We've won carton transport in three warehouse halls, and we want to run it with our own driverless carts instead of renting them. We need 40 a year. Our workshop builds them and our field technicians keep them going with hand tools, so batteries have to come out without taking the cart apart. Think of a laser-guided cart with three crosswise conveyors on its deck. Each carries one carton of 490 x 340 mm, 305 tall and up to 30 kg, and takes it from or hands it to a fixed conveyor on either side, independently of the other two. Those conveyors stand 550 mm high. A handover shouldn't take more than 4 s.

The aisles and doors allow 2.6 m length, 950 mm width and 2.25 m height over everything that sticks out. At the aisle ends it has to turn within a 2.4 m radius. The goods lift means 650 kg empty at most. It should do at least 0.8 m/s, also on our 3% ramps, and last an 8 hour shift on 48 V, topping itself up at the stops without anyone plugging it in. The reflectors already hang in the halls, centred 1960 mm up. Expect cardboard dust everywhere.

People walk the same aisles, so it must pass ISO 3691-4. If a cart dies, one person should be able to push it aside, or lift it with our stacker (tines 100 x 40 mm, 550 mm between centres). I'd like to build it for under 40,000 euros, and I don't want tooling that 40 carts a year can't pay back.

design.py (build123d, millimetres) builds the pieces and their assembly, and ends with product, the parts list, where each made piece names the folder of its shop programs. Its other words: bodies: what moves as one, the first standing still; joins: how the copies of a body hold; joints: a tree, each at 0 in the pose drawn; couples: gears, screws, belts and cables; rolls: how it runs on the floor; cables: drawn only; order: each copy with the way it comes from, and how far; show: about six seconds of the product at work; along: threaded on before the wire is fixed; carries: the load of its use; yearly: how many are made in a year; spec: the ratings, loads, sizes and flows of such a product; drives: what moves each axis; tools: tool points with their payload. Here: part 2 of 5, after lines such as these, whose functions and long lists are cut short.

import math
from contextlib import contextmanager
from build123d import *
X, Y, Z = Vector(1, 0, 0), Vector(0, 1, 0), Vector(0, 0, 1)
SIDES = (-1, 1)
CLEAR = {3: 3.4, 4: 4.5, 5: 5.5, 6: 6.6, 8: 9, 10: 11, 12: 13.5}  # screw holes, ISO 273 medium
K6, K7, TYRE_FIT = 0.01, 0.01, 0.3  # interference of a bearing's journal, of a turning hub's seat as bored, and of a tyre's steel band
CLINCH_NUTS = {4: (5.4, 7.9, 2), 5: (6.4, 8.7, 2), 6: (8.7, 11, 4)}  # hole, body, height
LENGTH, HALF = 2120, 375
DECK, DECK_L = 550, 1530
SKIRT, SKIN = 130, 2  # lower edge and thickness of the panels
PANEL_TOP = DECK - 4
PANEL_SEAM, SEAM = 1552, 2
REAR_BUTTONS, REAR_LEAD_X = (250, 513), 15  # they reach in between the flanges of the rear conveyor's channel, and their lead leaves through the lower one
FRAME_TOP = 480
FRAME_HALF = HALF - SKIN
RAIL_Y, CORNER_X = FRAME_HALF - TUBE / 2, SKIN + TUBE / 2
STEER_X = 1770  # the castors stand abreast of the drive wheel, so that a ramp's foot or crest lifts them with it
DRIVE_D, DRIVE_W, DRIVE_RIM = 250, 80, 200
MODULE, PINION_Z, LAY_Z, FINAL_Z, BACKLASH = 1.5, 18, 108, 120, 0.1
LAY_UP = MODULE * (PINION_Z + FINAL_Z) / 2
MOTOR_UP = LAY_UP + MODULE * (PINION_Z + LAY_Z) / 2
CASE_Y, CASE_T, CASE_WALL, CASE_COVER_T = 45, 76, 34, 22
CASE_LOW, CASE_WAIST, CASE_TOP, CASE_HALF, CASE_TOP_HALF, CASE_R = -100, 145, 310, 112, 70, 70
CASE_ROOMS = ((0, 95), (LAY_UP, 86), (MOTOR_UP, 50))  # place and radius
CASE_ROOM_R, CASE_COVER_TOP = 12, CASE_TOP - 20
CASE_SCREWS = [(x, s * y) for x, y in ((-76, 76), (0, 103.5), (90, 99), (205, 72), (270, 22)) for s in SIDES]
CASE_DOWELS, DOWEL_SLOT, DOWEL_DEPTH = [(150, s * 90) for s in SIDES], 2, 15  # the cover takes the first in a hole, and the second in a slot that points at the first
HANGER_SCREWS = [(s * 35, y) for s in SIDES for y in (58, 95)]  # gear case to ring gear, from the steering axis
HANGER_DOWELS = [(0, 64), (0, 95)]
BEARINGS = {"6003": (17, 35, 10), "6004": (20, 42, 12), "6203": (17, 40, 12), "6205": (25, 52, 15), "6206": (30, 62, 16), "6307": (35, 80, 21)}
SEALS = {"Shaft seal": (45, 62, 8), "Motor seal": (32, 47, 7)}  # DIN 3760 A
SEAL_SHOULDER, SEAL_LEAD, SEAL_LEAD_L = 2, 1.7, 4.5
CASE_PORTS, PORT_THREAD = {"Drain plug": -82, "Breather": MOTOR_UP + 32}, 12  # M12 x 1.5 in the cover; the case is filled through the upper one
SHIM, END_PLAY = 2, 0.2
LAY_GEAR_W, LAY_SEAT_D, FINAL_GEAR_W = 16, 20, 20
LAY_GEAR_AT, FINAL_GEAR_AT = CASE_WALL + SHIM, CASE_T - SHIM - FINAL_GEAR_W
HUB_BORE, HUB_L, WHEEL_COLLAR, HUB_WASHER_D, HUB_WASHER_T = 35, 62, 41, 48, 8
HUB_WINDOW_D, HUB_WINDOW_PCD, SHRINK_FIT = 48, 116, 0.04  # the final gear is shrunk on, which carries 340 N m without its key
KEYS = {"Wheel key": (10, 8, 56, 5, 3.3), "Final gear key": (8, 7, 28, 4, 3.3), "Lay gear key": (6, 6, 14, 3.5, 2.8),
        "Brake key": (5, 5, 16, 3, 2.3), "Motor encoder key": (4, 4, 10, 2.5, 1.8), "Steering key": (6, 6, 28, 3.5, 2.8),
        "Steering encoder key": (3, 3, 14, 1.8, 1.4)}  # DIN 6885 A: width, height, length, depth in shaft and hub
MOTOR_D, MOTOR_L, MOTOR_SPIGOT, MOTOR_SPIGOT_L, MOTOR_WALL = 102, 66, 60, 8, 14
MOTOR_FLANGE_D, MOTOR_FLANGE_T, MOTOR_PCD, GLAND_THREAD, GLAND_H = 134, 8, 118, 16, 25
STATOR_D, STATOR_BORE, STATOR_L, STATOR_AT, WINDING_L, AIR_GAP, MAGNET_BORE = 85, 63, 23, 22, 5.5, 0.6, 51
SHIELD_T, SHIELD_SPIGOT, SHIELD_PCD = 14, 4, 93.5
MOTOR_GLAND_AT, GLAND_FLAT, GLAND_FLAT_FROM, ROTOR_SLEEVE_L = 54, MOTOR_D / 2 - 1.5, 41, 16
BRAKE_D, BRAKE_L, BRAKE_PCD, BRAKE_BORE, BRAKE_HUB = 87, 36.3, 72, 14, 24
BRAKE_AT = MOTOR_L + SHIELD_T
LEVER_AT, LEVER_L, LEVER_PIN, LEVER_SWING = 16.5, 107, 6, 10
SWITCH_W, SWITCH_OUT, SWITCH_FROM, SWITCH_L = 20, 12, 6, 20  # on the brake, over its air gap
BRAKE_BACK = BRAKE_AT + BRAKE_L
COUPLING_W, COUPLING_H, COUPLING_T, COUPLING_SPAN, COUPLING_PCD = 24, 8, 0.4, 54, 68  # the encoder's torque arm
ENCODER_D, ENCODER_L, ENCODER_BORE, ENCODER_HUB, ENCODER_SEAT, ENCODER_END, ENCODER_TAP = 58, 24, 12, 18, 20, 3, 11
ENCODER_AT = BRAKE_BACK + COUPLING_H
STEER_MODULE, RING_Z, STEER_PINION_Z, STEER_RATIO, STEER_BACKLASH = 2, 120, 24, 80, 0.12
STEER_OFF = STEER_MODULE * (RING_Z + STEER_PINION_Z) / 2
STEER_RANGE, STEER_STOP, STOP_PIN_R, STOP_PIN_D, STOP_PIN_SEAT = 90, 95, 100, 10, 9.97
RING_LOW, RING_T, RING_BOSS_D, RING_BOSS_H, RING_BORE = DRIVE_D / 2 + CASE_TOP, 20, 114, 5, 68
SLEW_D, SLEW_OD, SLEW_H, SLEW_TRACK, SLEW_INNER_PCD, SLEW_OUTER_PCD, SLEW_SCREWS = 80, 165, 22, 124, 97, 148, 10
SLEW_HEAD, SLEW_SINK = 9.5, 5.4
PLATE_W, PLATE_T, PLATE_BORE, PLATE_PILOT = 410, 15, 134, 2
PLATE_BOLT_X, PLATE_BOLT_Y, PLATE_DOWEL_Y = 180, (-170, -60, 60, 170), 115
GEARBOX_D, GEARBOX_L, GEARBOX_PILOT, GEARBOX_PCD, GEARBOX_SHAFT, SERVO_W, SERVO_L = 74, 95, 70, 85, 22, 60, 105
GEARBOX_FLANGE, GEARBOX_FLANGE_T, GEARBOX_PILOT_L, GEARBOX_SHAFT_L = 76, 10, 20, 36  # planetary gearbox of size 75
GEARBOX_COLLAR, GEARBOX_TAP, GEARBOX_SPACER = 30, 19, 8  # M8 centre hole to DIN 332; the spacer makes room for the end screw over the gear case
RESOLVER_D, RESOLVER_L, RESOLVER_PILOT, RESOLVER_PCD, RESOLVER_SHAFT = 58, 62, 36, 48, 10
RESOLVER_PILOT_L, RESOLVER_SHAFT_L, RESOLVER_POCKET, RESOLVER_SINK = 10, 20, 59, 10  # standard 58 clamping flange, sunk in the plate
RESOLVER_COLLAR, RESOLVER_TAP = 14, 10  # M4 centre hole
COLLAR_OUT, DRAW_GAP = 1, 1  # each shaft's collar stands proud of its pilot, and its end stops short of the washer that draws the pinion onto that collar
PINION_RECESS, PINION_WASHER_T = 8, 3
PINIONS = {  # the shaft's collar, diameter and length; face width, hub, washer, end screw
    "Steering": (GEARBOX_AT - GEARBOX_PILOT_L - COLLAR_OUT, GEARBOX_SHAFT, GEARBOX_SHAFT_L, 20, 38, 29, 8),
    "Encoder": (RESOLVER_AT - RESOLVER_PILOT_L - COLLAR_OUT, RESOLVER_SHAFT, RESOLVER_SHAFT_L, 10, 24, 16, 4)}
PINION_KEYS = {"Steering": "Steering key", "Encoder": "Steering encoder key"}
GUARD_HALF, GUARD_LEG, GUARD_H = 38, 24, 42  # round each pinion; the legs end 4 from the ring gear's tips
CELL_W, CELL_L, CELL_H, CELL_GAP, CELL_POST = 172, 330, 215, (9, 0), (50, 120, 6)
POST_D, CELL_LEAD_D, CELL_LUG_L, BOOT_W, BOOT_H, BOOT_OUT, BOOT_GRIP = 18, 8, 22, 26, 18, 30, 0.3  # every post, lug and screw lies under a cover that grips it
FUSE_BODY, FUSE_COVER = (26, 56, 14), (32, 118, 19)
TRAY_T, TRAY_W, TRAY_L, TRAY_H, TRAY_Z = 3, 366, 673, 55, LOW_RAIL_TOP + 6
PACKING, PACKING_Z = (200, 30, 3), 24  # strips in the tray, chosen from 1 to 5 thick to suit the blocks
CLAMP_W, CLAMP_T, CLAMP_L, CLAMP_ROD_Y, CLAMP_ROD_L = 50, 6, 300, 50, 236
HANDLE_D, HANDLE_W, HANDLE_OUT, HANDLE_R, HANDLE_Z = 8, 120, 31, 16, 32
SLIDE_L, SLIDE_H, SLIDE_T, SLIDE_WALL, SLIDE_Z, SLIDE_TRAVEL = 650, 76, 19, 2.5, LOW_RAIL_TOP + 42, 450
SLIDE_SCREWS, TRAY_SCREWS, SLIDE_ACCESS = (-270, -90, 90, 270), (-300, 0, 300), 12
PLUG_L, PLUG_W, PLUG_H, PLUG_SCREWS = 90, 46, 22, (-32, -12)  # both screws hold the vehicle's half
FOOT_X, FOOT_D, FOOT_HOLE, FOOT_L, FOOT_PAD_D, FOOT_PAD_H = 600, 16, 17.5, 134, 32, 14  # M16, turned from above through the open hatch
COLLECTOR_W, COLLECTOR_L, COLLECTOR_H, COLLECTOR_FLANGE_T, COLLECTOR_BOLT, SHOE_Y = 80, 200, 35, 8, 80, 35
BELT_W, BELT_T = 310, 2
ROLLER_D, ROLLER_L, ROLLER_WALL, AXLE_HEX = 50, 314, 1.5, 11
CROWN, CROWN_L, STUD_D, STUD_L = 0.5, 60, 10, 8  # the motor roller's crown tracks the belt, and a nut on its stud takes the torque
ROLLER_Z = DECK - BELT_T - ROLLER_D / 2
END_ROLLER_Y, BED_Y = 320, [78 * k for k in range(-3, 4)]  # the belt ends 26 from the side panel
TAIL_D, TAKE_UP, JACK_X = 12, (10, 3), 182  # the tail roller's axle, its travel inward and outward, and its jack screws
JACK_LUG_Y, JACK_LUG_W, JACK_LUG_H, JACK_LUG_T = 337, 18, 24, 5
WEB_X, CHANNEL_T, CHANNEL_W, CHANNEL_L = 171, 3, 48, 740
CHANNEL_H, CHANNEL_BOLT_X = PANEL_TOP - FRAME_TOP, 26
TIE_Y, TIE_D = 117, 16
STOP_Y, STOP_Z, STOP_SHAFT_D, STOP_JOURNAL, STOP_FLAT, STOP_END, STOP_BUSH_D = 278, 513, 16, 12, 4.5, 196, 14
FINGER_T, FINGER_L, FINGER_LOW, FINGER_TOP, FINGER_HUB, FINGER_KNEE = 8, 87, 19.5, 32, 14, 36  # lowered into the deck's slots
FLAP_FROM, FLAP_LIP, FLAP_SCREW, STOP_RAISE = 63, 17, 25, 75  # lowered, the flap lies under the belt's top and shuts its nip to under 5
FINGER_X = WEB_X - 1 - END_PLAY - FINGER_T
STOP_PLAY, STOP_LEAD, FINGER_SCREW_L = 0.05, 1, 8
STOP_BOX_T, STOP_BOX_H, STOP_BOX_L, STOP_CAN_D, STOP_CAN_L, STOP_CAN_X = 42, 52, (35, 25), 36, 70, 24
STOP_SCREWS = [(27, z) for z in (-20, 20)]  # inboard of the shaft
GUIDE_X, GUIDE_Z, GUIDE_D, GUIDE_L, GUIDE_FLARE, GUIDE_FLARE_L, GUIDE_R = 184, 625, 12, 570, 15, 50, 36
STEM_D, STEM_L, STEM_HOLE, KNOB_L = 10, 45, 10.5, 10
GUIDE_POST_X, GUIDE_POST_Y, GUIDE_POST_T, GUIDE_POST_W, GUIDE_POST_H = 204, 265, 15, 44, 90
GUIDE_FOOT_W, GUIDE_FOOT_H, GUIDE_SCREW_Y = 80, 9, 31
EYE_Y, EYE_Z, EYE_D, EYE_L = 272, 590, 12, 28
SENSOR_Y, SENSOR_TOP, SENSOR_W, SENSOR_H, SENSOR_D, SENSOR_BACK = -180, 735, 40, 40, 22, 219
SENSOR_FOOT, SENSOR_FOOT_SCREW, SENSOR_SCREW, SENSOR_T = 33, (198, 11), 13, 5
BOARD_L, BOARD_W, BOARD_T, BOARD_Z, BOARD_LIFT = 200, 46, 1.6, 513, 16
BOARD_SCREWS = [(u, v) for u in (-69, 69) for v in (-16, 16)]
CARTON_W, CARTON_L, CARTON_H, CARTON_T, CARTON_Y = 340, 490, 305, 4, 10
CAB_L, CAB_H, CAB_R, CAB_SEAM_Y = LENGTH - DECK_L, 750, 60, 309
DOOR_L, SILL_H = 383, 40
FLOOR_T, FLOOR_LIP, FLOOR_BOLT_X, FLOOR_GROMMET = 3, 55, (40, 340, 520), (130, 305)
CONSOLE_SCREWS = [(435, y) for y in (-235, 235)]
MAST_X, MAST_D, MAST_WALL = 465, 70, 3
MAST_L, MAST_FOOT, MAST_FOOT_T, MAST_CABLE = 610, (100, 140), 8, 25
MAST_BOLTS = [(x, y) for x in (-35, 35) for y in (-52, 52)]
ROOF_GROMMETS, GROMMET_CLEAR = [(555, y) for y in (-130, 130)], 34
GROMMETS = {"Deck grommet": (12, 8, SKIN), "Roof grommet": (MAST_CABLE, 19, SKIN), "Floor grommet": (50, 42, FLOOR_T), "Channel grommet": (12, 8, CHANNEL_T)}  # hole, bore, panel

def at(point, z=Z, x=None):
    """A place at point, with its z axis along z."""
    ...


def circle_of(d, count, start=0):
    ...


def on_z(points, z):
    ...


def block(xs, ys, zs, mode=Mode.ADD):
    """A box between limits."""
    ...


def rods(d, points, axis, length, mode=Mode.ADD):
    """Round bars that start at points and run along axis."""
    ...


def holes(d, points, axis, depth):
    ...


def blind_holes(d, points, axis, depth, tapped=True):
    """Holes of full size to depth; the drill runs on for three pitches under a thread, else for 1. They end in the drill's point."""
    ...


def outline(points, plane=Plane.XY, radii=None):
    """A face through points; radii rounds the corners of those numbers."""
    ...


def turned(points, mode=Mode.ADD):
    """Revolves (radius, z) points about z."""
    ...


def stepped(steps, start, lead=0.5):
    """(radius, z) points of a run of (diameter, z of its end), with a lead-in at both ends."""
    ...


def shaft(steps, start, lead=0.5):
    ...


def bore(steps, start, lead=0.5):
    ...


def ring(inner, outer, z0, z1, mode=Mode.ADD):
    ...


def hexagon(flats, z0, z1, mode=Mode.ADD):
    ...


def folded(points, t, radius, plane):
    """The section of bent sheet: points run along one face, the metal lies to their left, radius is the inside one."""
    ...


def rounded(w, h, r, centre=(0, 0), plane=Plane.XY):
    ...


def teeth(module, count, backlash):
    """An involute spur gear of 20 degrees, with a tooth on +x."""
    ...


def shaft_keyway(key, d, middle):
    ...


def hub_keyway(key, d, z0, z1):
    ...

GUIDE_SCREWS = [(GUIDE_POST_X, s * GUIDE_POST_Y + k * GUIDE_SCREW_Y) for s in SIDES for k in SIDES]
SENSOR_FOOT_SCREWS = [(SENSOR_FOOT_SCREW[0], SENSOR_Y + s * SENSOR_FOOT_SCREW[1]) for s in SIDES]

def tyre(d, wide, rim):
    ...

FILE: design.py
# ---------------------------------------------------------------- traction gearing

def case_outline(top):
    half = CASE_HALF - (CASE_HALF - CASE_TOP_HALF) * (top - CASE_WAIST) / (CASE_TOP - CASE_WAIST)
    points = [(CASE_LOW, -CASE_HALF), (CASE_WAIST, -CASE_HALF), (top, -half), (top, half), (CASE_WAIST, CASE_HALF), (CASE_LOW, CASE_HALF)]
    return outline(points, radii={0: CASE_R, 1: CASE_R, 2: 6, 3: 6, 4: CASE_R, 5: CASE_R})


def gear_room():
    with BuildSketch() as room:
        for x, radius in CASE_ROOMS:
            with Locations((x, 0)):
                Circle(radius)
        fillet(room.vertices().filter_by(lambda v: abs(v.Y) > 1), CASE_ROOM_R)
    return room.sketch


def chamfered_hole(d, x, face, way, depth, lead=0.5):
    holes(d, [(x, 0, face)], way, depth)
    with Locations(at((x, 0, face), way)):
        Cone(d / 2 + lead, d / 2, lead, align=(Align.CENTER, Align.CENTER, Align.MIN), mode=Mode.SUBTRACT)


def bearing_seat(size, x, face, way, play=0):
    """A seat with a lead-in, and a relief that clears the inner ring."""
    _, d, wide = BEARINGS[size]
    chamfered_hole(d, x, face, way, wide + play)
    holes(d - 10, [(x, 0, face)], way, wide + 2)


MOTOR_SCREWS = [(MOTOR_UP + x, y) for x, y in circle_of(MOTOR_PCD, 4, 45)]
CASE_HANGERS = [(CASE_TOP, x, y - CASE_Y) for x, y in HANGER_SCREWS]
CASE_HANGER_DOWELS = [(CASE_TOP, x, y - CASE_Y) for x, y in HANGER_DOWELS]
WHEEL_BEARING_AT, SEAL_D = CASE_WALL - BEARINGS["6307"][2], SEALS["Shaft seal"][1]


def make_gear_case():
    with BuildPart() as case:
        extrude(case_outline(CASE_TOP), CASE_T, Z)
        extrude(Pos(0, 0, CASE_WALL) * gear_room(), CASE_T, Z, mode=Mode.SUBTRACT)
        bearing_seat("6307", 0, CASE_WALL, -Z)
        bearing_seat("6203", LAY_UP, CASE_WALL, -Z)
        chamfered_hole(SEAL_D, 0, WHEEL_BEARING_AT - 2, -Z, WHEEL_BEARING_AT - 2 - SEAL_SHOULDER, 1)
        holes(SEAL_D - 6, [(0, 0, 0)], Z, SEAL_SHOULDER)
        holes(MOTOR_SPIGOT, [(MOTOR_UP, 0, 0)], Z, CASE_WALL)
        blind_holes(6, on_z(MOTOR_SCREWS, 0), Z, 15)
        blind_holes(6, on_z(CASE_SCREWS, CASE_T), -Z, 16)
        blind_holes(8, on_z(CASE_DOWELS, CASE_T), -Z, 12, tapped=False)
        blind_holes(10, CASE_HANGERS, -X, 24)
        blind_holes(8, CASE_HANGER_DOWELS, -X, 12, tapped=False)
    return case.part


def dowel_slot():
    with BuildSketch() as slot, Locations(CASE_DOWELS[1]):
        SlotCenterToCenter(DOWEL_SLOT, 8, rotation=90)
    return slot.sketch


def make_gear_cover():
    with BuildPart() as cover:
        extrude(case_outline(CASE_COVER_TOP), CASE_COVER_T, Z)
        bearing_seat("6206", 0, 0, Z, END_PLAY)
        bearing_seat("6203", LAY_UP, 0, Z, END_PLAY)
        holes(CLEAR[6], on_z(CASE_SCREWS, 0), Z, CASE_COVER_T)
        blind_holes(8, on_z(CASE_DOWELS[:1], 0), Z, DOWEL_DEPTH, tapped=False)
        extrude(dowel_slot(), DOWEL_DEPTH, Z, mode=Mode.SUBTRACT)
        holes(PORT_THREAD, [(x, 0, 0) for x in CASE_PORTS.values()], Z, CASE_COVER_T)
    return cover.part


def make_drain_plug():
    with BuildPart() as plug:  # with its sealing ring
        shaft([(PORT_THREAD, 0), (17, 4.5)], -10.5)
        hexagon(6, -2.5, 4.5, Mode.SUBTRACT)
    return plug.part


def make_breather():
    with BuildPart() as breather:
        shaft([(PORT_THREAD, 0), (16, 13)], -8)
        hexagon(17, 0, 6)
        holes(5, [(0, 0, -8)], Z, 18)
        holes(2, [(-8, 0, 8)], X, 16)
    return breather.part


HUB_AT = DRIVE_W / 2 - CASE_Y  # the hub's shoulder
WHEEL_SHAFT_START, WHEEL_SHAFT_TAP = HUB_AT - HUB_L + 1, 30
WHEEL_STEPS = [(HUB_BORE - 0.01, WHEEL_BEARING_AT), (BEARINGS["6307"][0] + K6, CASE_WALL), (WHEEL_COLLAR, FINAL_GEAR_AT),
               (BEARINGS["6206"][0] + SHRINK_FIT, FINAL_GEAR_AT + FINAL_GEAR_W), (BEARINGS["6206"][0] + K6, CASE_T + BEARINGS["6206"][2])]
WHEEL_KEYS = [("Wheel key", HUB_BORE, HUB_AT - HUB_L / 2), ("Final gear key", BEARINGS["6206"][0], FINAL_GEAR_AT + FINAL_GEAR_W - 1 - KEYS["Final gear key"][2] / 2)]


def make_wheel_shaft():
    with BuildPart() as wheel_shaft:
        shaft(WHEEL_STEPS, WHEEL_SHAFT_START, 1)
        for key in WHEEL_KEYS:
            shaft_keyway(*key)
        blind_holes(12, [(0, 0, WHEEL_SHAFT_START)], Z, WHEEL_SHAFT_TAP)
    return wheel_shaft.part


def seal_sleeve(seal, inner, length):
    """A hardened track for that seal's lip; its upper end leads the lip on at 20 degrees, to DIN 3760."""
    r = SEALS[seal][0] / 2
    with BuildPart() as sleeve:
        turned([(0, 0), (r - 0.5, 0), (r, 0.5), (r, length - SEAL_LEAD_L), (r - SEAL_LEAD, length), (0, length)])
        bore([(inner, length)], 0)
    return sleeve.part


def make_wheel_sleeve():
    return seal_sleeve("Shaft seal", HUB_BORE, WHEEL_BEARING_AT - HUB_AT)


PINION_TIP, PINION_ROOT = MODULE * (PINION_Z + 2), MODULE * (PINION_Z - 2.5)
LAY_PINION = (LAY_GEAR_AT + LAY_GEAR_W, CASE_T - SHIM)
LAY_KEY = ("Lay gear key", LAY_SEAT_D, LAY_GEAR_AT + LAY_GEAR_W / 2)


def make_layshaft():
    d, _, wide = BEARINGS["6203"]
    with BuildPart() as lay:
        shaft([(d + K6, LAY_GEAR_AT), (LAY_SEAT_D + K6, LAY_PINION[0]), (d + 5, CASE_T), (d + K6, CASE_T + wide)], CASE_WALL - wide)
        extrude(Pos(0, 0, LAY_PINION[0]) * teeth(MODULE, PINION_Z, BACKLASH), LAY_PINION[1] - LAY_PINION[0], Z)
        shaft_keyway(*LAY_KEY)
    return lay.part


def gear(count, wide, d, key):
    with BuildPart() as wheel:
        extrude(teeth(MODULE, count, BACKLASH), wide, Z)
        bore([(d, wide)], 0)
        hub_keyway(key, d, 0, wide)
    return wheel.part


def make_lay_gear():
    return gear(LAY_Z, LAY_GEAR_W, LAY_SEAT_D, "Lay gear key")


def make_final_gear():
    return gear(FINAL_Z, FINAL_GEAR_W, BEARINGS["6206"][0], "Final gear key")


HUB_WINDOWS = circle_of(HUB_WINDOW_PCD, 6, 30)


def make_drive_hub():
    with BuildPart() as hub:
        shaft([(DRIVE_RIM + TYRE_FIT, DRIVE_W / 2)], -DRIVE_W / 2, 1)
        bore([(DRIVE_RIM - 20, DRIVE_W / 2 - HUB_L), (HUB_BORE, DRIVE_W / 2)], -DRIVE_W / 2)
        hub_keyway("Wheel key", HUB_BORE, -DRIVE_W / 2, DRIVE_W / 2)
        holes(HUB_WINDOW_D, on_z(HUB_WINDOWS, DRIVE_W / 2), -Z, HUB_L)
    return hub.part


def make_hub_washer():
    return washer(CLEAR[12], HUB_WASHER_D, HUB_WASHER_T)


def make_drive_tyre():
    return tyre(DRIVE_D, DRIVE_W, DRIVE_RIM)


def lip_seal(name):
    """Its back is at z = 0, and its lip faces the grease."""
    d, outer, wide = SEALS[name]
    r, room = d / 2, outer / 2
    with BuildPart() as seal:
        turned([(room - 0.6, 0), (room, 0.7), (room, wide), (room - 2.3, wide), (room - 2.3, 2), (r + 2, 2), (r + 2.4, 6.6), (r + 1.5, 6.6), (r, 5), (r + 1.4, 2), (r + 1.5, 0)])
    return seal.part


# ---------------------------------------------------------------- traction motor

MOTOR_BEARING_AT, MOTOR_SEAL_AT = MOTOR_WALL - BEARINGS["6004"][2], SEALS["Motor seal"][2] - MOTOR_SPIGOT_L


def make_motor_case():
    outer = BEARINGS["6004"][1]
    with BuildPart() as case:
        shaft([(MOTOR_SPIGOT - 0.03, 0), (MOTOR_FLANGE_D, MOTOR_FLANGE_T), (MOTOR_D, MOTOR_L)], -MOTOR_SPIGOT_L)
        bore([(SEALS["Motor seal"][1], MOTOR_SEAL_AT), (outer - 6, MOTOR_BEARING_AT), (outer, MOTOR_WALL), (STATOR_D - 3, STATOR_AT), (STATOR_D, MOTOR_L)], -MOTOR_SPIGOT_L)
        block((GLAND_FLAT, MOTOR_D), (-MOTOR_D / 2, MOTOR_D / 2), (GLAND_FLAT_FROM, MOTOR_L), Mode.SUBTRACT)  # the gland seals on this flat
        holes(CLEAR[6], on_z(circle_of(MOTOR_PCD, 4, 45), 0), Z, MOTOR_FLANGE_T)
        blind_holes(4, on_z(circle_of(SHIELD_PCD, 4, 45), MOTOR_L), -Z, 10)
        holes(GLAND_THREAD, [(MOTOR_D / 2, 0, MOTOR_GLAND_AT)], -X, MOTOR_D / 4)
    return case.part


def make_end_shield():
    _, seat, wide = BEARINGS["6003"]
    with BuildPart() as shield:  # steel, since the brake's disc rubs on its back
        shaft([(STATOR_D - 0.03, 0), (MOTOR_D, SHIELD_T)], -SHIELD_SPIGOT)
        bore([(seat, wide - SHIELD_SPIGOT + END_PLAY), (seat - 7, SHIELD_T)], -SHIELD_SPIGOT)
        holes(CLEAR[4], on_z(circle_of(SHIELD_PCD, 4, 45), 0), Z, SHIELD_T)
        blind_holes(4, on_z(circle_of(BRAKE_PCD, 3, 60), SHIELD_T), -Z, 10)
    return shield.part


MOTOR_PINION = (-LAY_GEAR_AT - LAY_GEAR_W - 1, 1 - LAY_GEAR_AT)
BRAKE_KEY = ("Brake key", BRAKE_BORE, BRAKE_AT + 9)
ENCODER_KEY = ("Motor encoder key", ENCODER_BORE, ENCODER_AT)
ROTOR_STEPS = [(PINION_ROOT - 0.25, MOTOR_BEARING_AT - ROTOR_SLEEVE_L), (BEARINGS["6004"][0] + K6, MOTOR_L - SHIELD_SPIGOT), (BEARINGS["6003"][0] + K6, BRAKE_AT - 1),
               (BRAKE_BORE, BRAKE_BACK - 1), (ENCODER_BORE - 0.01, ENCODER_AT + ENCODER_SEAT)]


def make_rotor_shaft():
    with BuildPart() as rotor:
        shaft(ROTOR_STEPS, MOTOR_PINION[0] + 1)
        extrude(Pos(0, 0, MOTOR_PINION[0]) * teeth(MODULE, PINION_Z, BACKLASH), MOTOR_PINION[1] - MOTOR_PINION[0], Z)
        shaft_keyway(*BRAKE_KEY)
        shaft_keyway(*ENCODER_KEY)
        blind_holes(4, [(0, 0, ENCODER_AT + ENCODER_SEAT)], -Z, ENCODER_TAP)
    return rotor.part


ROTOR_SLEEVE_BORE = BEARINGS["6004"][0] - 0.01


def make_rotor_sleeve():
    with BuildPart() as sleeve:
        add(seal_sleeve("Motor seal", ROTOR_SLEEVE_BORE, ROTOR_SLEEVE_L))
        ring(26, SEALS["Motor seal"][0] + 1, 0, 1, Mode.SUBTRACT)  # it bears on the inner ring only
    return sleeve.part


def make_rotor_hub():
    end = STATOR_AT + STATOR_L + 2
    with BuildPart() as hub:
        shaft([(26, STATOR_AT - 5), (MAGNET_BORE + 5, STATOR_AT - 2), (MAGNET_BORE - 0.04, end)], MOTOR_WALL)
        bore([(BEARINGS["6004"][0] - 0.02, end)], MOTOR_WALL)
    return hub.part


def make_stator_stack():
    with BuildPart() as stack:
        ring(STATOR_BORE, STATOR_D - 0.04, 0, STATOR_L)
        with Locations((0, 0, STATOR_L / 2)), PolarLocations(STATOR_BORE / 2, 18):
            Box(2.4, 1.2, STATOR_L, mode=Mode.SUBTRACT)
    return stack.part


def make_stator_winding():
    with BuildPart() as winding:
        ring(STATOR_BORE + 2.6, STATOR_D - 5.5, 0, WINDING_L)
        chamfer(winding.edges().group_by(Axis.Z)[-1], 1.6)
        with Locations((0, 0, WINDING_L)), PolarLocations((STATOR_BORE + STATOR_D) / 4, 18):
            Box(14, 1, 1.5 * WINDING_L, mode=Mode.SUBTRACT)
    return winding.part


def make_magnet_rotor():
    with BuildPart() as rotor:
        ring(MAGNET_BORE, STATOR_BORE - 2 * AIR_GAP, -2, STATOR_L + 2)
        with Locations((0, 0, STATOR_L / 2)), PolarLocations(STATOR_BORE / 2 - AIR_GAP, 12):
            Box(5, 0.6, STATOR_L + 4, mode=Mode.SUBTRACT)
    return rotor.part


COUPLING_SCREWS = circle_of(COUPLING_PCD, 2, 90)


def make_brake_body():
    screws = on_z(circle_of(BRAKE_PCD, 3, 60), 0)
    with BuildPart() as body:
        shaft([(BRAKE_D - 1, 11), (BRAKE_D - 4, 11.2), (BRAKE_D, BRAKE_L)], 6.05, 0.8)  # armature plate, air gap and coil body
        rods(8, screws, Z, 7)
        holes(BRAKE_HUB + 1, [(0, 0, 0)], Z, BRAKE_L)
        holes(4.3, screws, Z, BRAKE_L)
        holes(3, on_z(COUPLING_SCREWS, BRAKE_L), -Z, 8)
        for s in SIDES:
            holes(LEVER_PIN + 0.1, [(s * BRAKE_D / 2, 0, LEVER_AT)], X * -s, 4)
    return body.part


def make_brake_lever():
    r = BRAKE_D / 2
    with BuildPart() as lever:  # the hand release: it draws the armature back against the brake's springs, which return it when it is let go
        ring(BRAKE_D + 4, BRAKE_D + 10, -5, 5)
        block((-BRAKE_D, BRAKE_D), (-BRAKE_D, -LEVER_PIN), (-5, 5), Mode.SUBTRACT)
        for s in SIDES:
            rods(LEVER_PIN, [(s * (r + 3), 0, 0)], X * -s, 6.9)
        rods(8, [(0, r + 3, 0)], Y, LEVER_L - r - 3)
        rods(13, [(0, LEVER_L, 0)], -Y, 30)
    return lever.part


def make_brake_switch():
    r = BRAKE_D / 2
    with BuildPart() as switch:  # it changes over whenever the armature is off the disc, by the coil or by hand
        block((-SWITCH_W / 2, SWITCH_W / 2), (-r - SWITCH_OUT, 3 - r), (SWITCH_FROM, SWITCH_FROM + SWITCH_L))
        holes(BRAKE_D, [(0, 0, 0)], Z, BRAKE_L)
    return switch.part


def make_brake_disc():
    with BuildPart() as disc:
        shaft([(BRAKE_PCD - 10, 6), (BRAKE_HUB, 18)], 0.05, 0)
        holes(BRAKE_BORE, [(0, 0, 0)], Z, 18)
        hub_keyway("Brake key", BRAKE_BORE, 0, 18)
    return disc.part


def make_motor_encoder():
    with BuildPart() as encoder:  # it rides on the rotor shaft by its own two bearings, which are drawn as plain seats
        shaft([(ENCODER_D, ENCODER_L)], 0, 1)
        bore([(ENCODER_HUB + 0.1, 8), (37, 12), (ENCODER_HUB + 0.1, ENCODER_L)], 0, 0)
        rods(10, [(ENCODER_D / 2 - 2, 0, ENCODER_L / 2)], X, 10)  # keyed socket
    return encoder.part


def make_encoder_disc():
    start = 2 - COUPLING_H
    with BuildPart() as disc:  # a keyed hollow shaft, which a central screw draws onto the rotor shaft's end
        shaft([(ENCODER_HUB, 9.5), (35, 10.5), (ENCODER_HUB, ENCODER_SEAT + ENCODER_END)], start, 0)
        bore([(ENCODER_BORE, ENCODER_SEAT), (CLEAR[4], ENCODER_SEAT + ENCODER_END)], start, 0.3)
        hub_keyway("Motor encoder key", ENCODER_BORE, start, 8)
    return disc.part


def make_encoder_coupling():
    half, toe, low = COUPLING_SPAN / 2, COUPLING_PCD / 2 + 5, -COUPLING_H
    points = [(-toe, low), (-half, low), (-half, -COUPLING_T), (half, -COUPLING_T), (half, low), (toe, low)]
    with BuildPart() as coupling:  # stiff against turning, it gives to the shaft's run-out and end play
        extrude(folded(points, COUPLING_T, 1, Plane.YZ), COUPLING_W / 2, both=True)
        holes(ENCODER_HUB + 1, [(0, 0, 0)], -Z, COUPLING_T)
        holes(CLEAR[3] + 0.6, on_z(COUPLING_SCREWS, low), Z, COUPLING_T)
    return coupling.part


# ---------------------------------------------------------------- steering

SLEW_INNER, SLEW_OUTER = (circle_of(d, SLEW_SCREWS, 180 / SLEW_SCREWS) for d in (SLEW_INNER_PCD, SLEW_OUTER_PCD))
STOP_SPREAD = STEER_STOP + 2 * math.degrees(math.asin(STOP_PIN_D / 2 / STOP_PIN_R))
FIXED_STOPS = [circle_of(2 * STOP_PIN_R, 1, 180 + s * STOP_SPREAD)[0] for s in SIDES]
PLATE_BOLTS = [(s * PLATE_BOLT_X, y) for s in SIDES for y in PLATE_BOLT_Y]
PLATE_DOWELS = [(s * PLATE_BOLT_X, s * PLATE_DOWEL_Y) for s in SIDES]
GEARBOX_SCREWS = [(x, STEER_OFF + y) for x, y in circle_of(GEARBOX_PCD, 4, 45)]
RESOLVER_SCREWS = [(x, y - STEER_OFF) for x, y in circle_of(RESOLVER_PCD, 3, 30)]


def make_ring_gear():
    top = RING_T + RING_BOSS_H
    with BuildPart() as wheel:
        extrude(teeth(STEER_MODULE, RING_Z, STEER_BACKLASH), RING_T, Z)
        turned([(0, RING_T), *stepped([(RING_BOSS_D, top), (SLEW_D - 0.03, top + 5)], RING_T - 1)[1:], (0, top + 5)])
        bore([(RING_BORE, top + 5)], 0, 1)
        holes(5, on_z(SLEW_INNER, 0), Z, top)
        holes(CLEAR[10], on_z(HANGER_SCREWS, 0), Z, RING_T)
        holes(17, on_z(HANGER_SCREWS, RING_T), -Z, 11)
        holes(8, on_z(HANGER_DOWELS, 0), Z, RING_T)
        holes(STOP_PIN_SEAT, [(-STOP_PIN_R, 0, 0)], Z, RING_T)
    return wheel.part


def make_slewing_inner_ring():
    with BuildPart() as inner:
        ring(SLEW_D, SLEW_TRACK - 0.5, 0, SLEW_H)
        with Locations((0, 0, SLEW_H / 2)):
            Torus(SLEW_TRACK / 2, 4.5)  # the row of rollers
        holes(CLEAR[5], on_z(SLEW_INNER, 0), Z, SLEW_H)
        holes(SLEW_HEAD, on_z(SLEW_INNER, SLEW_H), -Z, SLEW_SINK)
    return inner.part


def make_slewing_outer_ring():
    with BuildPart() as outer:
        ring(SLEW_TRACK + 0.5, SLEW_OD, 0, SLEW_H)
        with Locations((0, 0, SLEW_H / 2)):
            Torus(SLEW_TRACK / 2, 4.6, mode=Mode.SUBTRACT)
        holes(CLEAR[5], on_z(SLEW_OUTER, 0), Z, SLEW_H)
        holes(SLEW_HEAD, on_z(SLEW_OUTER, 0), Z, SLEW_SINK)
    return outer.part


SLEW_SEAT = SLEW_OD + 0.15


def make_drive_plate():
    with BuildPart() as plate:
        extrude(rounded(PLATE_W, PLATE_W, 20), PLATE_T, Z)
        holes(PLATE_BORE, [(0, 0, 0)], Z, PLATE_T)
        holes(SLEW_SEAT, [(0, 0, 0)], Z, PLATE_PILOT)
        holes(GEARBOX_PILOT, [(0, STEER_OFF, 0)], Z, PLATE_T)
        holes(RESOLVER_PILOT, [(0, -STEER_OFF, 0)], Z, PLATE_T)
        holes(RESOLVER_POCKET, [(0, -STEER_OFF, PLATE_T)], -Z, RESOLVER_SINK)
        for d, points in ((5, SLEW_OUTER), (6, GEARBOX_SCREWS), (CLEAR[4], RESOLVER_SCREWS), (CLEAR[10], PLATE_BOLTS), (8, PLATE_DOWELS), (STOP_PIN_SEAT, FIXED_STOPS)):
            holes(d, on_z(points, 0), Z, PLATE_T)
    return plate.part


def make_pinion_guard():
    w = GUARD_HALF
    with BuildPart() as guard:
        extrude(folded([(-w, -GUARD_LEG), (-w, w), (w, w), (w, -GUARD_LEG)], SKIN, SKIN, Plane.XY), GUARD_H, -Z)
    return guard.part


def make_gearbox_spacer():
    with BuildPart() as plate:
        extrude(rounded(GEARBOX_FLANGE + 10, GEARBOX_FLANGE + 10, 8), GEARBOX_SPACER, Z)
        holes(GEARBOX_PILOT + 0.6, [(0, 0, 0)], Z, GEARBOX_SPACER)
        holes(CLEAR[6], on_z(circle_of(GEARBOX_PCD, 4, 45), 0), Z, GEARBOX_SPACER)
    return plate.part


def pinion_length(kind):
    return PINIONS[kind][2] + DRAW_GAP + PINION_RECESS

def small_pinion(kind):
    """Keyed, with a recess under its teeth for the washer and the end screw."""
    _, d, _, wide, hub, disc, _ = PINIONS[kind]
    length = pinion_length(kind)
    with BuildPart() as pinion:
        extrude(teeth(STEER_MODULE, STEER_PINION_Z, STEER_BACKLASH), wide, Z)
        shaft([(hub, length)], 1)
        bore([(disc + 1, PINION_RECESS), (d, length)], 0)
        hub_keyway(PINION_KEYS[kind], d, 0, length)
    return pinion.part


def make_steering_pinion():
    return small_pinion("Steering")


def make_encoder_pinion():
    return small_pinion("Encoder")


def pinion_washer(kind):
    *_, disc, screw = PINIONS[kind]
    return washer(CLEAR[screw], disc, PINION_WASHER_T)


def make_steering_pinion_washer():
    return pinion_washer("Steering")


def make_encoder_pinion_washer():
    return pinion_washer("Encoder")


GEARBOX_END, RESOLVER_END = -GEARBOX_PILOT_L - COLLAR_OUT - GEARBOX_SHAFT_L, -RESOLVER_PILOT_L - COLLAR_OUT - RESOLVER_SHAFT_L


def make_steering_motor():
    with BuildPart() as motor:
        shaft([(GEARBOX_PILOT - 0.03, 0), (GEARBOX_D, GEARBOX_L)], -GEARBOX_PILOT_L)
        extrude(rounded(GEARBOX_FLANGE, GEARBOX_FLANGE, 6), GEARBOX_FLANGE_T, Z)
        extrude(rounded(SERVO_W, SERVO_W, 13, plane=Plane.XY.offset(GEARBOX_L)), SERVO_L, Z)
        bore([(GEARBOX_COLLAR + 0.1, 20), (64.4, 70.2), (14.1, GEARBOX_L + 15), (33, GEARBOX_L + 70), (14.1, GEARBOX_L + 85)], -GEARBOX_PILOT_L, 0)
        holes(CLEAR[6], on_z(circle_of(GEARBOX_PCD, 4, 45), 0), Z, GEARBOX_FLANGE_T)
        rods(14, [(-SERVO_W / 2, 0, GEARBOX_L + z) for z in (30, 85)], -X, 12)  # power and feedback sockets
    return motor.part


def make_steering_output():
    with BuildPart() as output:  # the planet stages are drawn as one carrier
        shaft([(GEARBOX_SHAFT, GEARBOX_END + GEARBOX_SHAFT_L), (GEARBOX_COLLAR, 20.2), (64, 69)], GEARBOX_END)
        shaft_keyway("Steering key", GEARBOX_SHAFT, GEARBOX_END + GEARBOX_SHAFT_L / 2)
        holes(8, [(0, 0, GEARBOX_END)], Z, GEARBOX_TAP)
    return output.part


def make_steering_rotor():
    with BuildPart() as rotor:
        shaft([(14, GEARBOX_L + 15.2), (32, GEARBOX_L + 69.8), (14, GEARBOX_L + 84)], 69.5)
    return rotor.part


def make_steering_encoder():
    with BuildPart() as encoder:
        shaft([(RESOLVER_PILOT - 0.03, 0), (RESOLVER_D, RESOLVER_L)], -RESOLVER_PILOT_L, 1)
        bore([(RESOLVER_COLLAR + 0.1, 20), (40.4, 24), (RESOLVER_SHAFT + 0.1, 36)], -RESOLVER_PILOT_L, 0)
        holes(4, on_z(circle_of(RESOLVER_PCD, 3, 30), 0), Z, 8)
        rods(14, [(0, 0, RESOLVER_L)], Z, 12)
    return encoder.part


def make_steering_encoder_shaft():
    with BuildPart() as spindle:
        shaft([(RESOLVER_SHAFT, RESOLVER_END + RESOLVER_SHAFT_L), (RESOLVER_COLLAR, 20.2), (40, 23.8), (RESOLVER_SHAFT, 35)], RESOLVER_END)
        shaft_keyway("Steering encoder key", RESOLVER_SHAFT, RESOLVER_END + RESOLVER_SHAFT_L / 2)
        holes(4, [(0, 0, RESOLVER_END)], Z, RESOLVER_TAP)
    return spindle.part


# ---------------------------------------------------------------- battery

def make_battery_tray():
    w, l, r = TRAY_W / 2, TRAY_L / 2, 2 * TRAY_T
    with BuildPart() as tray:
        extrude(folded([(-w, TRAY_H), (-w, 0), (w, 0), (w, TRAY_H)], TRAY_T, TRAY_T, Plane.XZ), l - r - TRAY_T, both=True)
        extrude(folded([(-l, TRAY_H), (-l, 0), (l, 0), (l, TRAY_H)], TRAY_T, TRAY_T, Plane.YZ), w - r - TRAY_T, both=True)
        holes(CLINCH_NUTS[5][0], [(-w, y, SLIDE_Z - TRAY_Z) for y in TRAY_SCREWS], X, TRAY_W)
        holes(8.2, [(0, s * CLAMP_ROD_Y, 0) for s in SIDES], Z, TRAY_T)
    return tray.part


def make_tray_handle():
    half = HANDLE_W / 2
    with BuildPart() as handle:
        with BuildLine() as path:
            FilletPolyline((-half, 0), (-half, HANDLE_OUT), (half, HANDLE_OUT), (half, 0), radius=HANDLE_R)
        with BuildSketch(Plane(path.wire() @ 0, z_dir=path.wire() % 0)):
            Circle(HANDLE_D / 2)
        sweep(path=path.wire())
    return handle.part


def slide_member(half, screws, access):
    """Half its section, from the runner's face and the middle of its height; the driver reaches the other member's screws through access."""
    with BuildPart() as member:
        extrude(outline(half + [(t, -h) for t, h in half[::-1]], Plane.XZ), SLIDE_L / 2, both=True)
        for d, places in ((CLEAR[5], screws), (SLIDE_ACCESS, access)):
            holes(d, [(0, y, 0) for y in places], X, SLIDE_T)
    return member.part


def slide_stops(across, y0, y1):
    for s in SIDES:
        block(across, (y0, y1), (s * 10, s * 20))


def make_slide_rail():
    h, end = SLIDE_H / 2, -SLIDE_L / 2
    with BuildPart() as rail:
        add(slide_member([(0, h), (17, h), (17, h - 11), (14, h - 11), (14, h - 4), (SLIDE_WALL, h - 4)], SLIDE_SCREWS, TRAY_SCREWS))
        for y in (end, end + SLIDE_TRAVEL + 20):  # the stops at home and drawn out
            slide_stops((SLIDE_WALL, 11), y, y + 10)
    return rail.part


def make_slide_member():
    h, back = SLIDE_H / 2, SLIDE_T - SLIDE_WALL
    with BuildPart() as member:  # middle rail, balls and inner rail are one solid
        add(slide_member([(SLIDE_T, h - 12), (13.9, h - 12), (13.9, h - 4.1), (SLIDE_WALL + 0.1, h - 4.1), (SLIDE_WALL + 0.1, h - 15), (back, h - 15)], TRAY_SCREWS, SLIDE_SCREWS))
        slide_stops((5, back), 10 - SLIDE_L / 2, 20 - SLIDE_L / 2)
        block((back - 8, SLIDE_T), (SLIDE_L / 2 - 1, SLIDE_L / 2 + 30), (-6, 6))  # the lever that frees both locks
    return member.part


def make_battery_packing():
    with BuildPart() as strip:
        Box(*PACKING, align=(Align.CENTER, Align.CENTER, Align.MIN))
    return strip.part


def make_battery_rod():
    with BuildPart() as rod:  # M8 at its upper end
        shaft([(8, CLAMP_ROD_L)], 0)
    return rod.part


def make_battery_foot():
    with BuildPart() as foot:
        shaft([(FOOT_PAD_D, FOOT_PAD_H), (FOOT_D, FOOT_L)], 0, 1)
        hexagon(8, FOOT_L - 10, FOOT_L, Mode.SUBTRACT)
    return foot.part


CELL_POSTS = [(CELL_POST[0], s * CELL_POST[1]) for s in SIDES]
FUSE_HALF, FUSE_TAB_T = (CELL_L + CELL_GAP[1]) / 2 - CELL_POST[1], 2


def make_battery():
    with BuildPart() as battery:
        extrude(rounded(CELL_W, CELL_L, 8), CELL_H - 25, Z)
        chamfer(battery.edges().group_by(Axis.Z)[0], 3)
        extrude(rounded(CELL_W - 3, CELL_L - 3, 7, plane=Plane.XY.offset(CELL_H - 25)), 25, Z)  # lid
        rods(POST_D, on_z(CELL_POSTS, CELL_H), Z, CELL_POST[2])
        holes(6, on_z(CELL_POSTS, CELL_H + CELL_POST[2]), -Z, 10)
    return battery.part


def make_battery_fuse():
    with BuildPart() as fuse:
        extrude(rounded(POST_D, 2 * FUSE_HALF + POST_D, 4), FUSE_TAB_T, Z)
        extrude(rounded(*FUSE_BODY[:2], 3, plane=Plane.XY.offset(-4)), FUSE_BODY[2], Z)
        holes(CLEAR[6], [(0, s * FUSE_HALF, 0) for s in SIDES], Z, FUSE_TAB_T)
    return fuse.part


def make_fuse_cover():
    wide, long, high = FUSE_BODY
    with BuildPart() as cover:  # it stands on the blocks' lids, over the fuse, its tabs and both posts
        extrude(rounded(*FUSE_COVER[:2], 7), FUSE_COVER[2], Z)
        fillet(cover.edges().group_by(Axis.Z)[-1], 2)
        extrude(rounded(wide - BOOT_GRIP, long - BOOT_GRIP, 3), high + 2.5, Z, mode=Mode.SUBTRACT)
        extrude(rounded(POST_D + 1, 2 * FUSE_HALF + POST_D + 2, 4), high + 1, Z, mode=Mode.SUBTRACT)
    return cover.part


def make_cable_lug():
    r = CELL_LEAD_D / 2
    with BuildPart() as lug:
        extrude(rounded(22, 12, 5, (4, 0)), FUSE_TAB_T, Z)
        rods(CELL_LEAD_D, [(CELL_LUG_L, 0, r + 0.1)], -X, 12)
        holes(CLEAR[6], [(0, 0, 0)], Z, FUSE_TAB_T)
    return lug.part


def make_terminal_cover():
    room, half = BOOT_H - 3, CELL_LEAD_D / 2 + 0.3
    with BuildPart() as cover:  # it stands on the block's lid, and only the insulated lead comes out of it
        extrude(rounded(BOOT_OUT + BOOT_W / 2, BOOT_W, 12, ((BOOT_OUT - BOOT_W / 2) / 2, 0)), BOOT_H, Z)
        fillet(cover.edges().group_by(Axis.Z)[-1], 2)
        holes(POST_D - BOOT_GRIP, [(0, 0, 0)], Z, room)
        block((0, BOOT_OUT), (-half, half), (0, room), Mode.SUBTRACT)
        block((0, 16), (-6.3, 6.3), (0, CELL_POST[2] + 3), Mode.SUBTRACT)
    return cover.part


def make_battery_clamp():
    with BuildPart() as bar:
        extrude(rounded(CLAMP_W, CLAMP_L, 8), CLAMP_T, Z)
        holes(CLEAR[8], [(0, s * CLAMP_ROD_Y, 0) for s in SIDES], Z, CLAMP_T)
    return bar.part


def make_battery_plug():
    with BuildPart() as plug:  # both halves, mated
        extrude(rounded(PLUG_W, PLUG_L, 4), PLUG_H, Z)
        block((-PLUG_W, PLUG_W), (-0.5, 0.5), (PLUG_H - 2, PLUG_H), Mode.SUBTRACT)
        holes(CLEAR[5], [(0, y, 0) for y in PLUG_SCREWS], Z, PLUG_H)
    return plug.part


def make_charge_collector():
    with BuildPart() as collector:
        extrude(rounded(COLLECTOR_W, COLLECTOR_L, 8), COLLECTOR_FLANGE_T, -Z)
        extrude(rounded(COLLECTOR_W, COLLECTOR_L - 70, 8), COLLECTOR_H, -Z)
        holes(CLEAR[8], [(0, s * COLLECTOR_BOLT, 0) for s in SIDES], -Z, COLLECTOR_FLANGE_T)
    return collector.part


def make_charge_shoe():
    half = COLLECTOR_W / 2 - 4
    with BuildPart() as shoe:  # it gives 10 on its springs, and is drawn fast
        extrude(outline([(-half, 0), (12 - half, -16), (half - 12, -16), (half, 0)], Plane.XZ), 20, both=True)
    return shoe.part


# ---------------------------------------------------------------- conveyors

def conveyor_channel(side):
    """The front one carries the stop motors, each has the tail roller's slot at the far side."""
    axis, stop, nut = ROLLER_Z - FRAME_TOP, STOP_Z - FRAME_TOP, CLINCH_NUTS[5][0]
    with BuildPart() as channel:
        extrude(folded([(CHANNEL_W, CHANNEL_H), (0, CHANNEL_H), (0, 0), (CHANNEL_W, 0)], CHANNEL_T, CHANNEL_T, Plane.XZ), CHANNEL_L / 2, both=True)
        with BuildSketch(Plane.YZ):
            with Locations(*((side * y, axis) for y in (-END_ROLLER_Y, *BED_Y))):
                RegularPolygon(AXLE_HEX / 2 + 0.15, 6, major_radius=False)
            with Locations((side * (END_ROLLER_Y + (TAKE_UP[1] - TAKE_UP[0]) / 2), axis)):
                SlotCenterToCenter(sum(TAKE_UP), TAIL_D + 0.3)
        extrude(amount=CHANNEL_T, mode=Mode.SUBTRACT)
        holes(STOP_BUSH_D, [(0, s * STOP_Y, stop) for s in SIDES], X, CHANNEL_T)
        holes(CLEAR[8], [(0, s * TIE_Y, axis) for s in SIDES], X, CHANNEL_T)
        holes(CLEAR[8], [(CHANNEL_BOLT_X, s * RAIL_Y, 0) for s in SIDES], Z, CHANNEL_T)
        holes(15, [(CHANNEL_BOLT_X, s * RAIL_Y, CHANNEL_H) for s in SIDES], -Z, CHANNEL_T)  # for the driver
        holes(nut, [(x - WEB_X, y, CHANNEL_H) for x, y in GUIDE_SCREWS + SENSOR_FOOT_SCREWS * (side > 0)], -Z, CHANNEL_T)
        if side > 0:
            holes(3, [(0, s * (STOP_Y - y), stop + z) for s in SIDES for y, z in STOP_SCREWS], X, CHANNEL_T)
            holes(4.2, [(0, u, BOARD_Z - FRAME_TOP + v) for u, v in BOARD_SCREWS], X, CHANNEL_T)
        else:
            holes(GROMMETS["Channel grommet"][0], [(REAR_LEAD_X, -REAR_BUTTONS[0], 0)], Z, CHANNEL_T)  # for the rear stop buttons' lead
    return channel.part


def make_conveyor_channel():
    return conveyor_channel(1)


def make_rear_conveyor_channel():
    return conveyor_channel(-1)


def make_jack_lug():
    half = JACK_LUG_H / 2
    with BuildPart() as lug:
        extrude(outline([(0, -half), (JACK_LUG_W, -half), (JACK_LUG_W, half), (0, half)], radii={1: 5, 2: 5}), JACK_LUG_T / 2, both=True)
        holes(CLEAR[5], [(JACK_X - WEB_OUT, 0, -JACK_LUG_T / 2)], Z, JACK_LUG_T)
    return lug.part


def make_conveyor_tie():
    with BuildPart() as tie:
        shaft([(TIE_D, WEB_X)], -WEB_X)
        for s in SIDES:
            blind_holes(8, [(0, 0, s * WEB_X)], Z * -s, 16)
    return tie.part


def make_roller_shell():
    half = ROLLER_L / 2
    with BuildPart() as shell:  # the tube with its two bearing cartridges
        shaft([(ROLLER_D, half)], -half, 1)
        bore([(20.1, 14 - half), (ROLLER_D - 2 * ROLLER_WALL, half - 14), (20.1, half)], -half, 0)
    return shell.part


WEB_OUT = WEB_X + CHANNEL_T


def roller_seats():
    half = ROLLER_L / 2
    for s in SIDES:
        rods(20, [(0, 0, s * (half - 16))], Z * s, 16.2)  # inner ring
        rods(30, [(0, 0, s * (half - 16))], Z * s, 1.8)
        rods(16, [(0, 0, s * half)], Z * s, WEB_X - half)  # distance collar


def roller_axle(middle, front):
    with BuildPart() as axle:
        shaft([(AXLE_HEX + 2, front)], -WEB_OUT - 5, 1.5)
        hexagon(AXLE_HEX, -WEB_OUT - 5, front, Mode.INTERSECT)
        roller_seats()
        for d, z0, z1 in middle:
            rods(d, [(0, 0, z0)], Z, z1 - z0)
    return axle.part


JACK_HOLES = [(TAIL_D / 2, 0, s * JACK_X) for s in SIDES]


def make_tail_roller_axle():
    with BuildPart() as axle:
        shaft([(TAIL_D, JACK_X + 8)], -JACK_X - 8, 1.5)
        roller_seats()
        holes(5, JACK_HOLES, -X, TAIL_D)
    return axle.part


def make_roller_axle():
    return roller_axle([], WEB_OUT + 5)


def make_motor_roller_core():
    return roller_axle([(44, -70, -5), (42, -5, 100), (36, 100, 135), (STUD_D, WEB_X, WEB_OUT + STUD_L)], WEB_OUT - 0.5)  # gearing, motor, board, stud


def make_motor_roller_shell():
    r, half = ROLLER_D / 2, ROLLER_L / 2
    with BuildPart() as shell:
        add(make_roller_shell())
        turned([(0, -half), (r - CROWN, -half), (r, CROWN_L - half), (r, half - CROWN_L), (r - CROWN, half), (0, half)], Mode.INTERSECT)
    return shell.part


def make_belt():
    with BuildPart() as belt:
        with BuildSketch(Plane.YZ):
            SlotCenterToCenter(2 * END_ROLLER_Y, ROLLER_D + 2 * BELT_T)
            SlotCenterToCenter(2 * END_ROLLER_Y, ROLLER_D, mode=Mode.SUBTRACT)
        extrude(amount=BELT_W / 2, both=True)
    return belt.part


def make_stop_shaft():
    journal = STOP_JOURNAL - STOP_PLAY
    with BuildPart() as stop_shaft:
        shaft([(journal, -FINGER_X), (STOP_SHAFT_D, FINGER_X), (journal, STOP_END)], -STOP_END)
        for s in SIDES:
            block((-STOP_JOURNAL, STOP_JOURNAL), (STOP_FLAT, STOP_JOURNAL), (s * FINGER_X, s * STOP_END), Mode.SUBTRACT)
        first, *_, second = stop_shaft.edges().filter_by(Axis.X).sort_by(Axis.Z)
        chamfer([first, second], STOP_LEAD)  # the flats' lead-in
    return stop_shaft.part


def d_hole(play, z0, z1):
    """Its flat lies on the shaft's."""
    with BuildSketch(Plane.XY.offset(z0)) as hole:
        with Locations((0, -play)):
            Circle(STOP_JOURNAL / 2 + play)
        with Locations((0, STOP_FLAT + STOP_JOURNAL / 2)):
            Rectangle(2 * STOP_JOURNAL, STOP_JOURNAL, mode=Mode.SUBTRACT)
    extrude(hole.sketch, z1 - z0, Z, mode=Mode.SUBTRACT)


def make_stop_finger():
    h, top = FINGER_HUB, FINGER_TOP + SKIN
    lean = math.tan(math.radians(90 - STOP_RAISE))  # raised, its back stands upright under the flap's edge
    points = [(-h, -h), (h, -h), (FINGER_KNEE, FINGER_LOW), (FINGER_L, FINGER_LOW), (FINGER_L, FINGER_TOP), (FLAP_FROM - SKIN / lean, FINGER_TOP), (-h, top - (FLAP_FROM + h) * lean)]
    with BuildPart() as finger:
        extrude(outline(points, radii={0: 11, 1: 10, 2: 5, 4: SKIN + 0.5, 6: 11}), FINGER_T / 2, both=True)
        d_hole(0.1, -FINGER_T, FINGER_T)
        holes(4, [(0, -h, 0)], Y, h)  # a set screw draws the two flats together
        blind_holes(4, [(FINGER_L, FLAP_SCREW, 0)], -X, 10)
    return finger.part


FINGER_SCREWS = [(0, (STOP_PLAY - STOP_JOURNAL) / 2 - FINGER_SCREW_L, s * (FINGER_X + FINGER_T / 2)) for s in SIDES]
FLAP_SCREWS = [(FINGER_L + SKIN, FLAP_SCREW, s * (FINGER_X + FINGER_T / 2)) for s in SIDES]


def make_stop_flap():
    lip = FINGER_TOP + SKIN - FLAP_LIP
    with BuildPart() as flap:  # raised, it bars the whole lane
        extrude(folded([(FLAP_FROM, FINGER_TOP), (FINGER_L, FINGER_TOP), (FINGER_L, lip)], SKIN, SKIN, Plane.XY), WEB_X - 0.5, both=True)
        holes(CLEAR[4], FLAP_SCREWS, -X, SKIN)
    return flap.part


def make_stop_bush():
    with BuildPart() as bush:
        shaft([(STOP_BUSH_D, 0), (STOP_BUSH_D + 6, 1)], -CHANNEL_T, 0.2)
        holes(STOP_JOURNAL, [(0, 0, 1)], -Z, CHANNEL_T + 1)
    return bush.part


def make_stop_motor():
    inboard, outboard = STOP_BOX_L
    with BuildPart() as motor:
        extrude(rounded(inboard + outboard, STOP_BOX_H, 4, ((inboard - outboard) / 2, 0)), STOP_BOX_T, Z)
        rods(STOP_CAN_D, [(inboard, 0, STOP_CAN_X)], X, STOP_CAN_L)
        bore([(20.1, 8), (45, 18), (20.1, 26)], 0, 0)
        holes(CLEAR[3], on_z(STOP_SCREWS, 0), Z, STOP_BOX_T)
    return motor.part


def make_stop_motor_output():
    with BuildPart() as output:
        shaft([(20, 8.2), (44, 17.8), (20, 25)], 0.5, 0)
        d_hole(0, 0, 25)
    return output.part


def make_lane_board():
    with BuildPart() as board:
        extrude(rounded(BOARD_L, BOARD_W, 2), BOARD_T, Z)
        holes(3.2, on_z(BOARD_SCREWS, 0), Z, BOARD_T)
    return board.part


def make_guide_rail():
    flare = Vector(math.sin(math.radians(GUIDE_FLARE)), math.cos(math.radians(GUIDE_FLARE))) * GUIDE_FLARE_L
    with BuildPart() as rail:
        with BuildLine() as path:
            FilletPolyline((flare.X, -GUIDE_L / 2 - flare.Y), (0, -GUIDE_L / 2), (0, GUIDE_L / 2), (flare.X, GUIDE_L / 2 + flare.Y), radius=GUIDE_R)
        with BuildSketch(Plane(path.wire() @ 0, z_dir=path.wire() % 0)):
            Circle(GUIDE_D / 2)
        sweep(path=path.wire())
    return rail.part


def make_guide_stem():
    with BuildPart() as stem:
        rods(STEM_D, [(0, 0, 0)], Z, STEM_L)
    return stem.part


COVER_TOP = PANEL_TOP + SKIN


def guide_bracket_outline():
    w, foot = GUIDE_POST_W / 2, GUIDE_FOOT_W / 2
    points = [(-foot, 0), (foot, 0), (foot, GUIDE_FOOT_H), (w, GUIDE_FOOT_H), (w, GUIDE_POST_H), (-w, GUIDE_POST_H), (-w, GUIDE_FOOT_H), (-foot, GUIDE_FOOT_H)]
    return outline(points, radii={3: 3.5, 4: 8, 5: 8, 6: 3.5})


def make_guide_bracket():
    with BuildPart() as bracket:
        extrude(guide_bracket_outline(), GUIDE_POST_T / 2, both=True)
        holes(STEM_HOLE, [(0, GUIDE_Z - COVER_TOP + (STEM_HOLE - STEM_D) / 2, -GUIDE_POST_T / 2)], Z, GUIDE_POST_T)  # the knob presses the stem onto its floor
        holes(EYE_D, [(EYE_Y - GUIDE_POST_Y, EYE_Z - COVER_TOP, -GUIDE_POST_T / 2)], Z, GUIDE_POST_T)
        holes(CLEAR[5], [(s * GUIDE_SCREW_Y, 0, 0) for s in SIDES], Y, GUIDE_FOOT_H)
        holes(5, [(0, GUIDE_POST_H, 0)], -Y, GUIDE_POST_H - GUIDE_Z + COVER_TOP)
    return bracket.part


def make_guide_knob():
    with BuildPart() as knob:
        shaft([(5, 0), (20, 6)], -KNOB_L, 0.6)
        holes(4, on_z(circle_of(22, 8), 0), Z, 6)
    return knob.part


def make_edge_photocell():
    with BuildPart() as cell:
        shaft([(EYE_D, 6)], 6 - EYE_L)
        hexagon(17, 0, 4)
    return cell.part


SENSOR_Z = SENSOR_TOP - SENSOR_H / 2 - COVER_TOP


def make_sensor_bracket():
    with BuildPart() as bracket:
        extrude(folded([(SENSOR_T - SENSOR_FOOT, 0), (SENSOR_T, 0), (SENSOR_T, SENSOR_TOP - COVER_TOP)], SENSOR_T, SENSOR_T, Plane.XZ), SENSOR_W / 2, both=True)
        holes(CLEAR[5], [(SENSOR_FOOT_SCREW[0] - SENSOR_BACK, s * SENSOR_FOOT_SCREW[1], 0) for s in SIDES], Z, SENSOR_T)
        holes(CLEAR[3], [(0, s * SENSOR_SCREW, SENSOR_Z) for s in SIDES], X, SENSOR_T)
        holes(10, [(0, 0, SENSOR_Z)], X, SENSOR_T)
    return bracket.part


def make_presence_photocell():
    with BuildPart() as cell:
        extrude(rounded(SENSOR_W, SENSOR_H, 3), SENSOR_D, Z)
        holes(12, [(0, s * 9, SENSOR_D) for s in SIDES], -Z, 1)  # lenses
        holes(3, [(s * SENSOR_SCREW, 0, 0) for s in SIDES], Z, 8)
    return cell.part


def make_carton():
    with BuildPart() as carton:
        extrude(rounded(CARTON_W, CARTON_L, CARTON_T), CARTON_H, Z)
        block((CARTON_T - CARTON_W / 2, CARTON_W / 2 - CARTON_T), (CARTON_T - CARTON_L / 2, CARTON_L / 2 - CARTON_T), (CARTON_T, CARTON_H), Mode.SUBTRACT)
    return carton.part


# ---------------------------------------------------------------- cabinet

DOOR_MID, DOOR_LOW = DOOR_L / 2, SILL_H + SEAM


def make_cabinet_floor():
    with BuildPart() as floor:
        extrude(folded([(-FRAME_HALF, FLOOR_LIP), (-FRAME_HALF, 0), (FRAME_HALF, 0), (FRAME_HALF, FLOOR_LIP)], FLOOR_T, FLOOR_T, Plane.YZ.offset(SKIN)), CAB_L - 2 * SKIN, X)
        extrude(rounded(PLATE_W + 10, PLATE_W + 10, 25, (STEER_X - DECK_L, 0)), FLOOR_T, Z, mode=Mode.SUBTRACT)
        holes(CLEAR[8], [(x, s * RAIL_Y, 0) for x in FLOOR_BOLT_X for s in SIDES], Z, FLOOR_T)
        holes(50, [(FLOOR_GROMMET[0], s * FLOOR_GROMMET[1], 0) for s in SIDES], Z, FLOOR_T)
    return floor.part


def make_cabinet_hood():
    with BuildPart() as hood:
        extrude(folded([(CAB_L, CAB_H), (0, CAB_H), (0, 0)], SKIN, 2 * SKIN, Plane.XZ), CAB_SEAM_Y, both=True)
        holes(CLEAR[8], [(MAST_X + x, y, CAB_H) for x, y in MAST_BOLTS], -Z, SKIN)
        holes(CLINCH_NUTS[5][0], on_z(CONSOLE_SCREWS, CAB_H), -Z, SKIN)
        holes(MAST_CABLE, on_z([*ROOF_GROMMETS, (MAST_X, 0)], CAB_H), -Z, SKIN)
    return hood.part


def shoulder(x0, x1, low, inner):
    """The far side's skin: upright, and rolled over to the roof."""
    extrude(folded([(HALF, low), (HALF, CAB_H), (inner, CAB_H)], SKIN, CAB_R - SKIN, Plane.YZ.offset(x0)), x1 - x0, X)


def make_far_cabinet_side():
    with BuildPart() as side:
        shoulder(0, CAB_L, 0, CAB_SEAM_Y)
        block((0, DOOR_L + SEAM), (0, HALF), (SILL_H, CAB_H), Mode.SUBTRACT)
    return side.part


def make_near_cabinet_side():
    with BuildPart() as side:
        mirror(make_far_cabinet_side(), Plane.XZ)
    return side.part
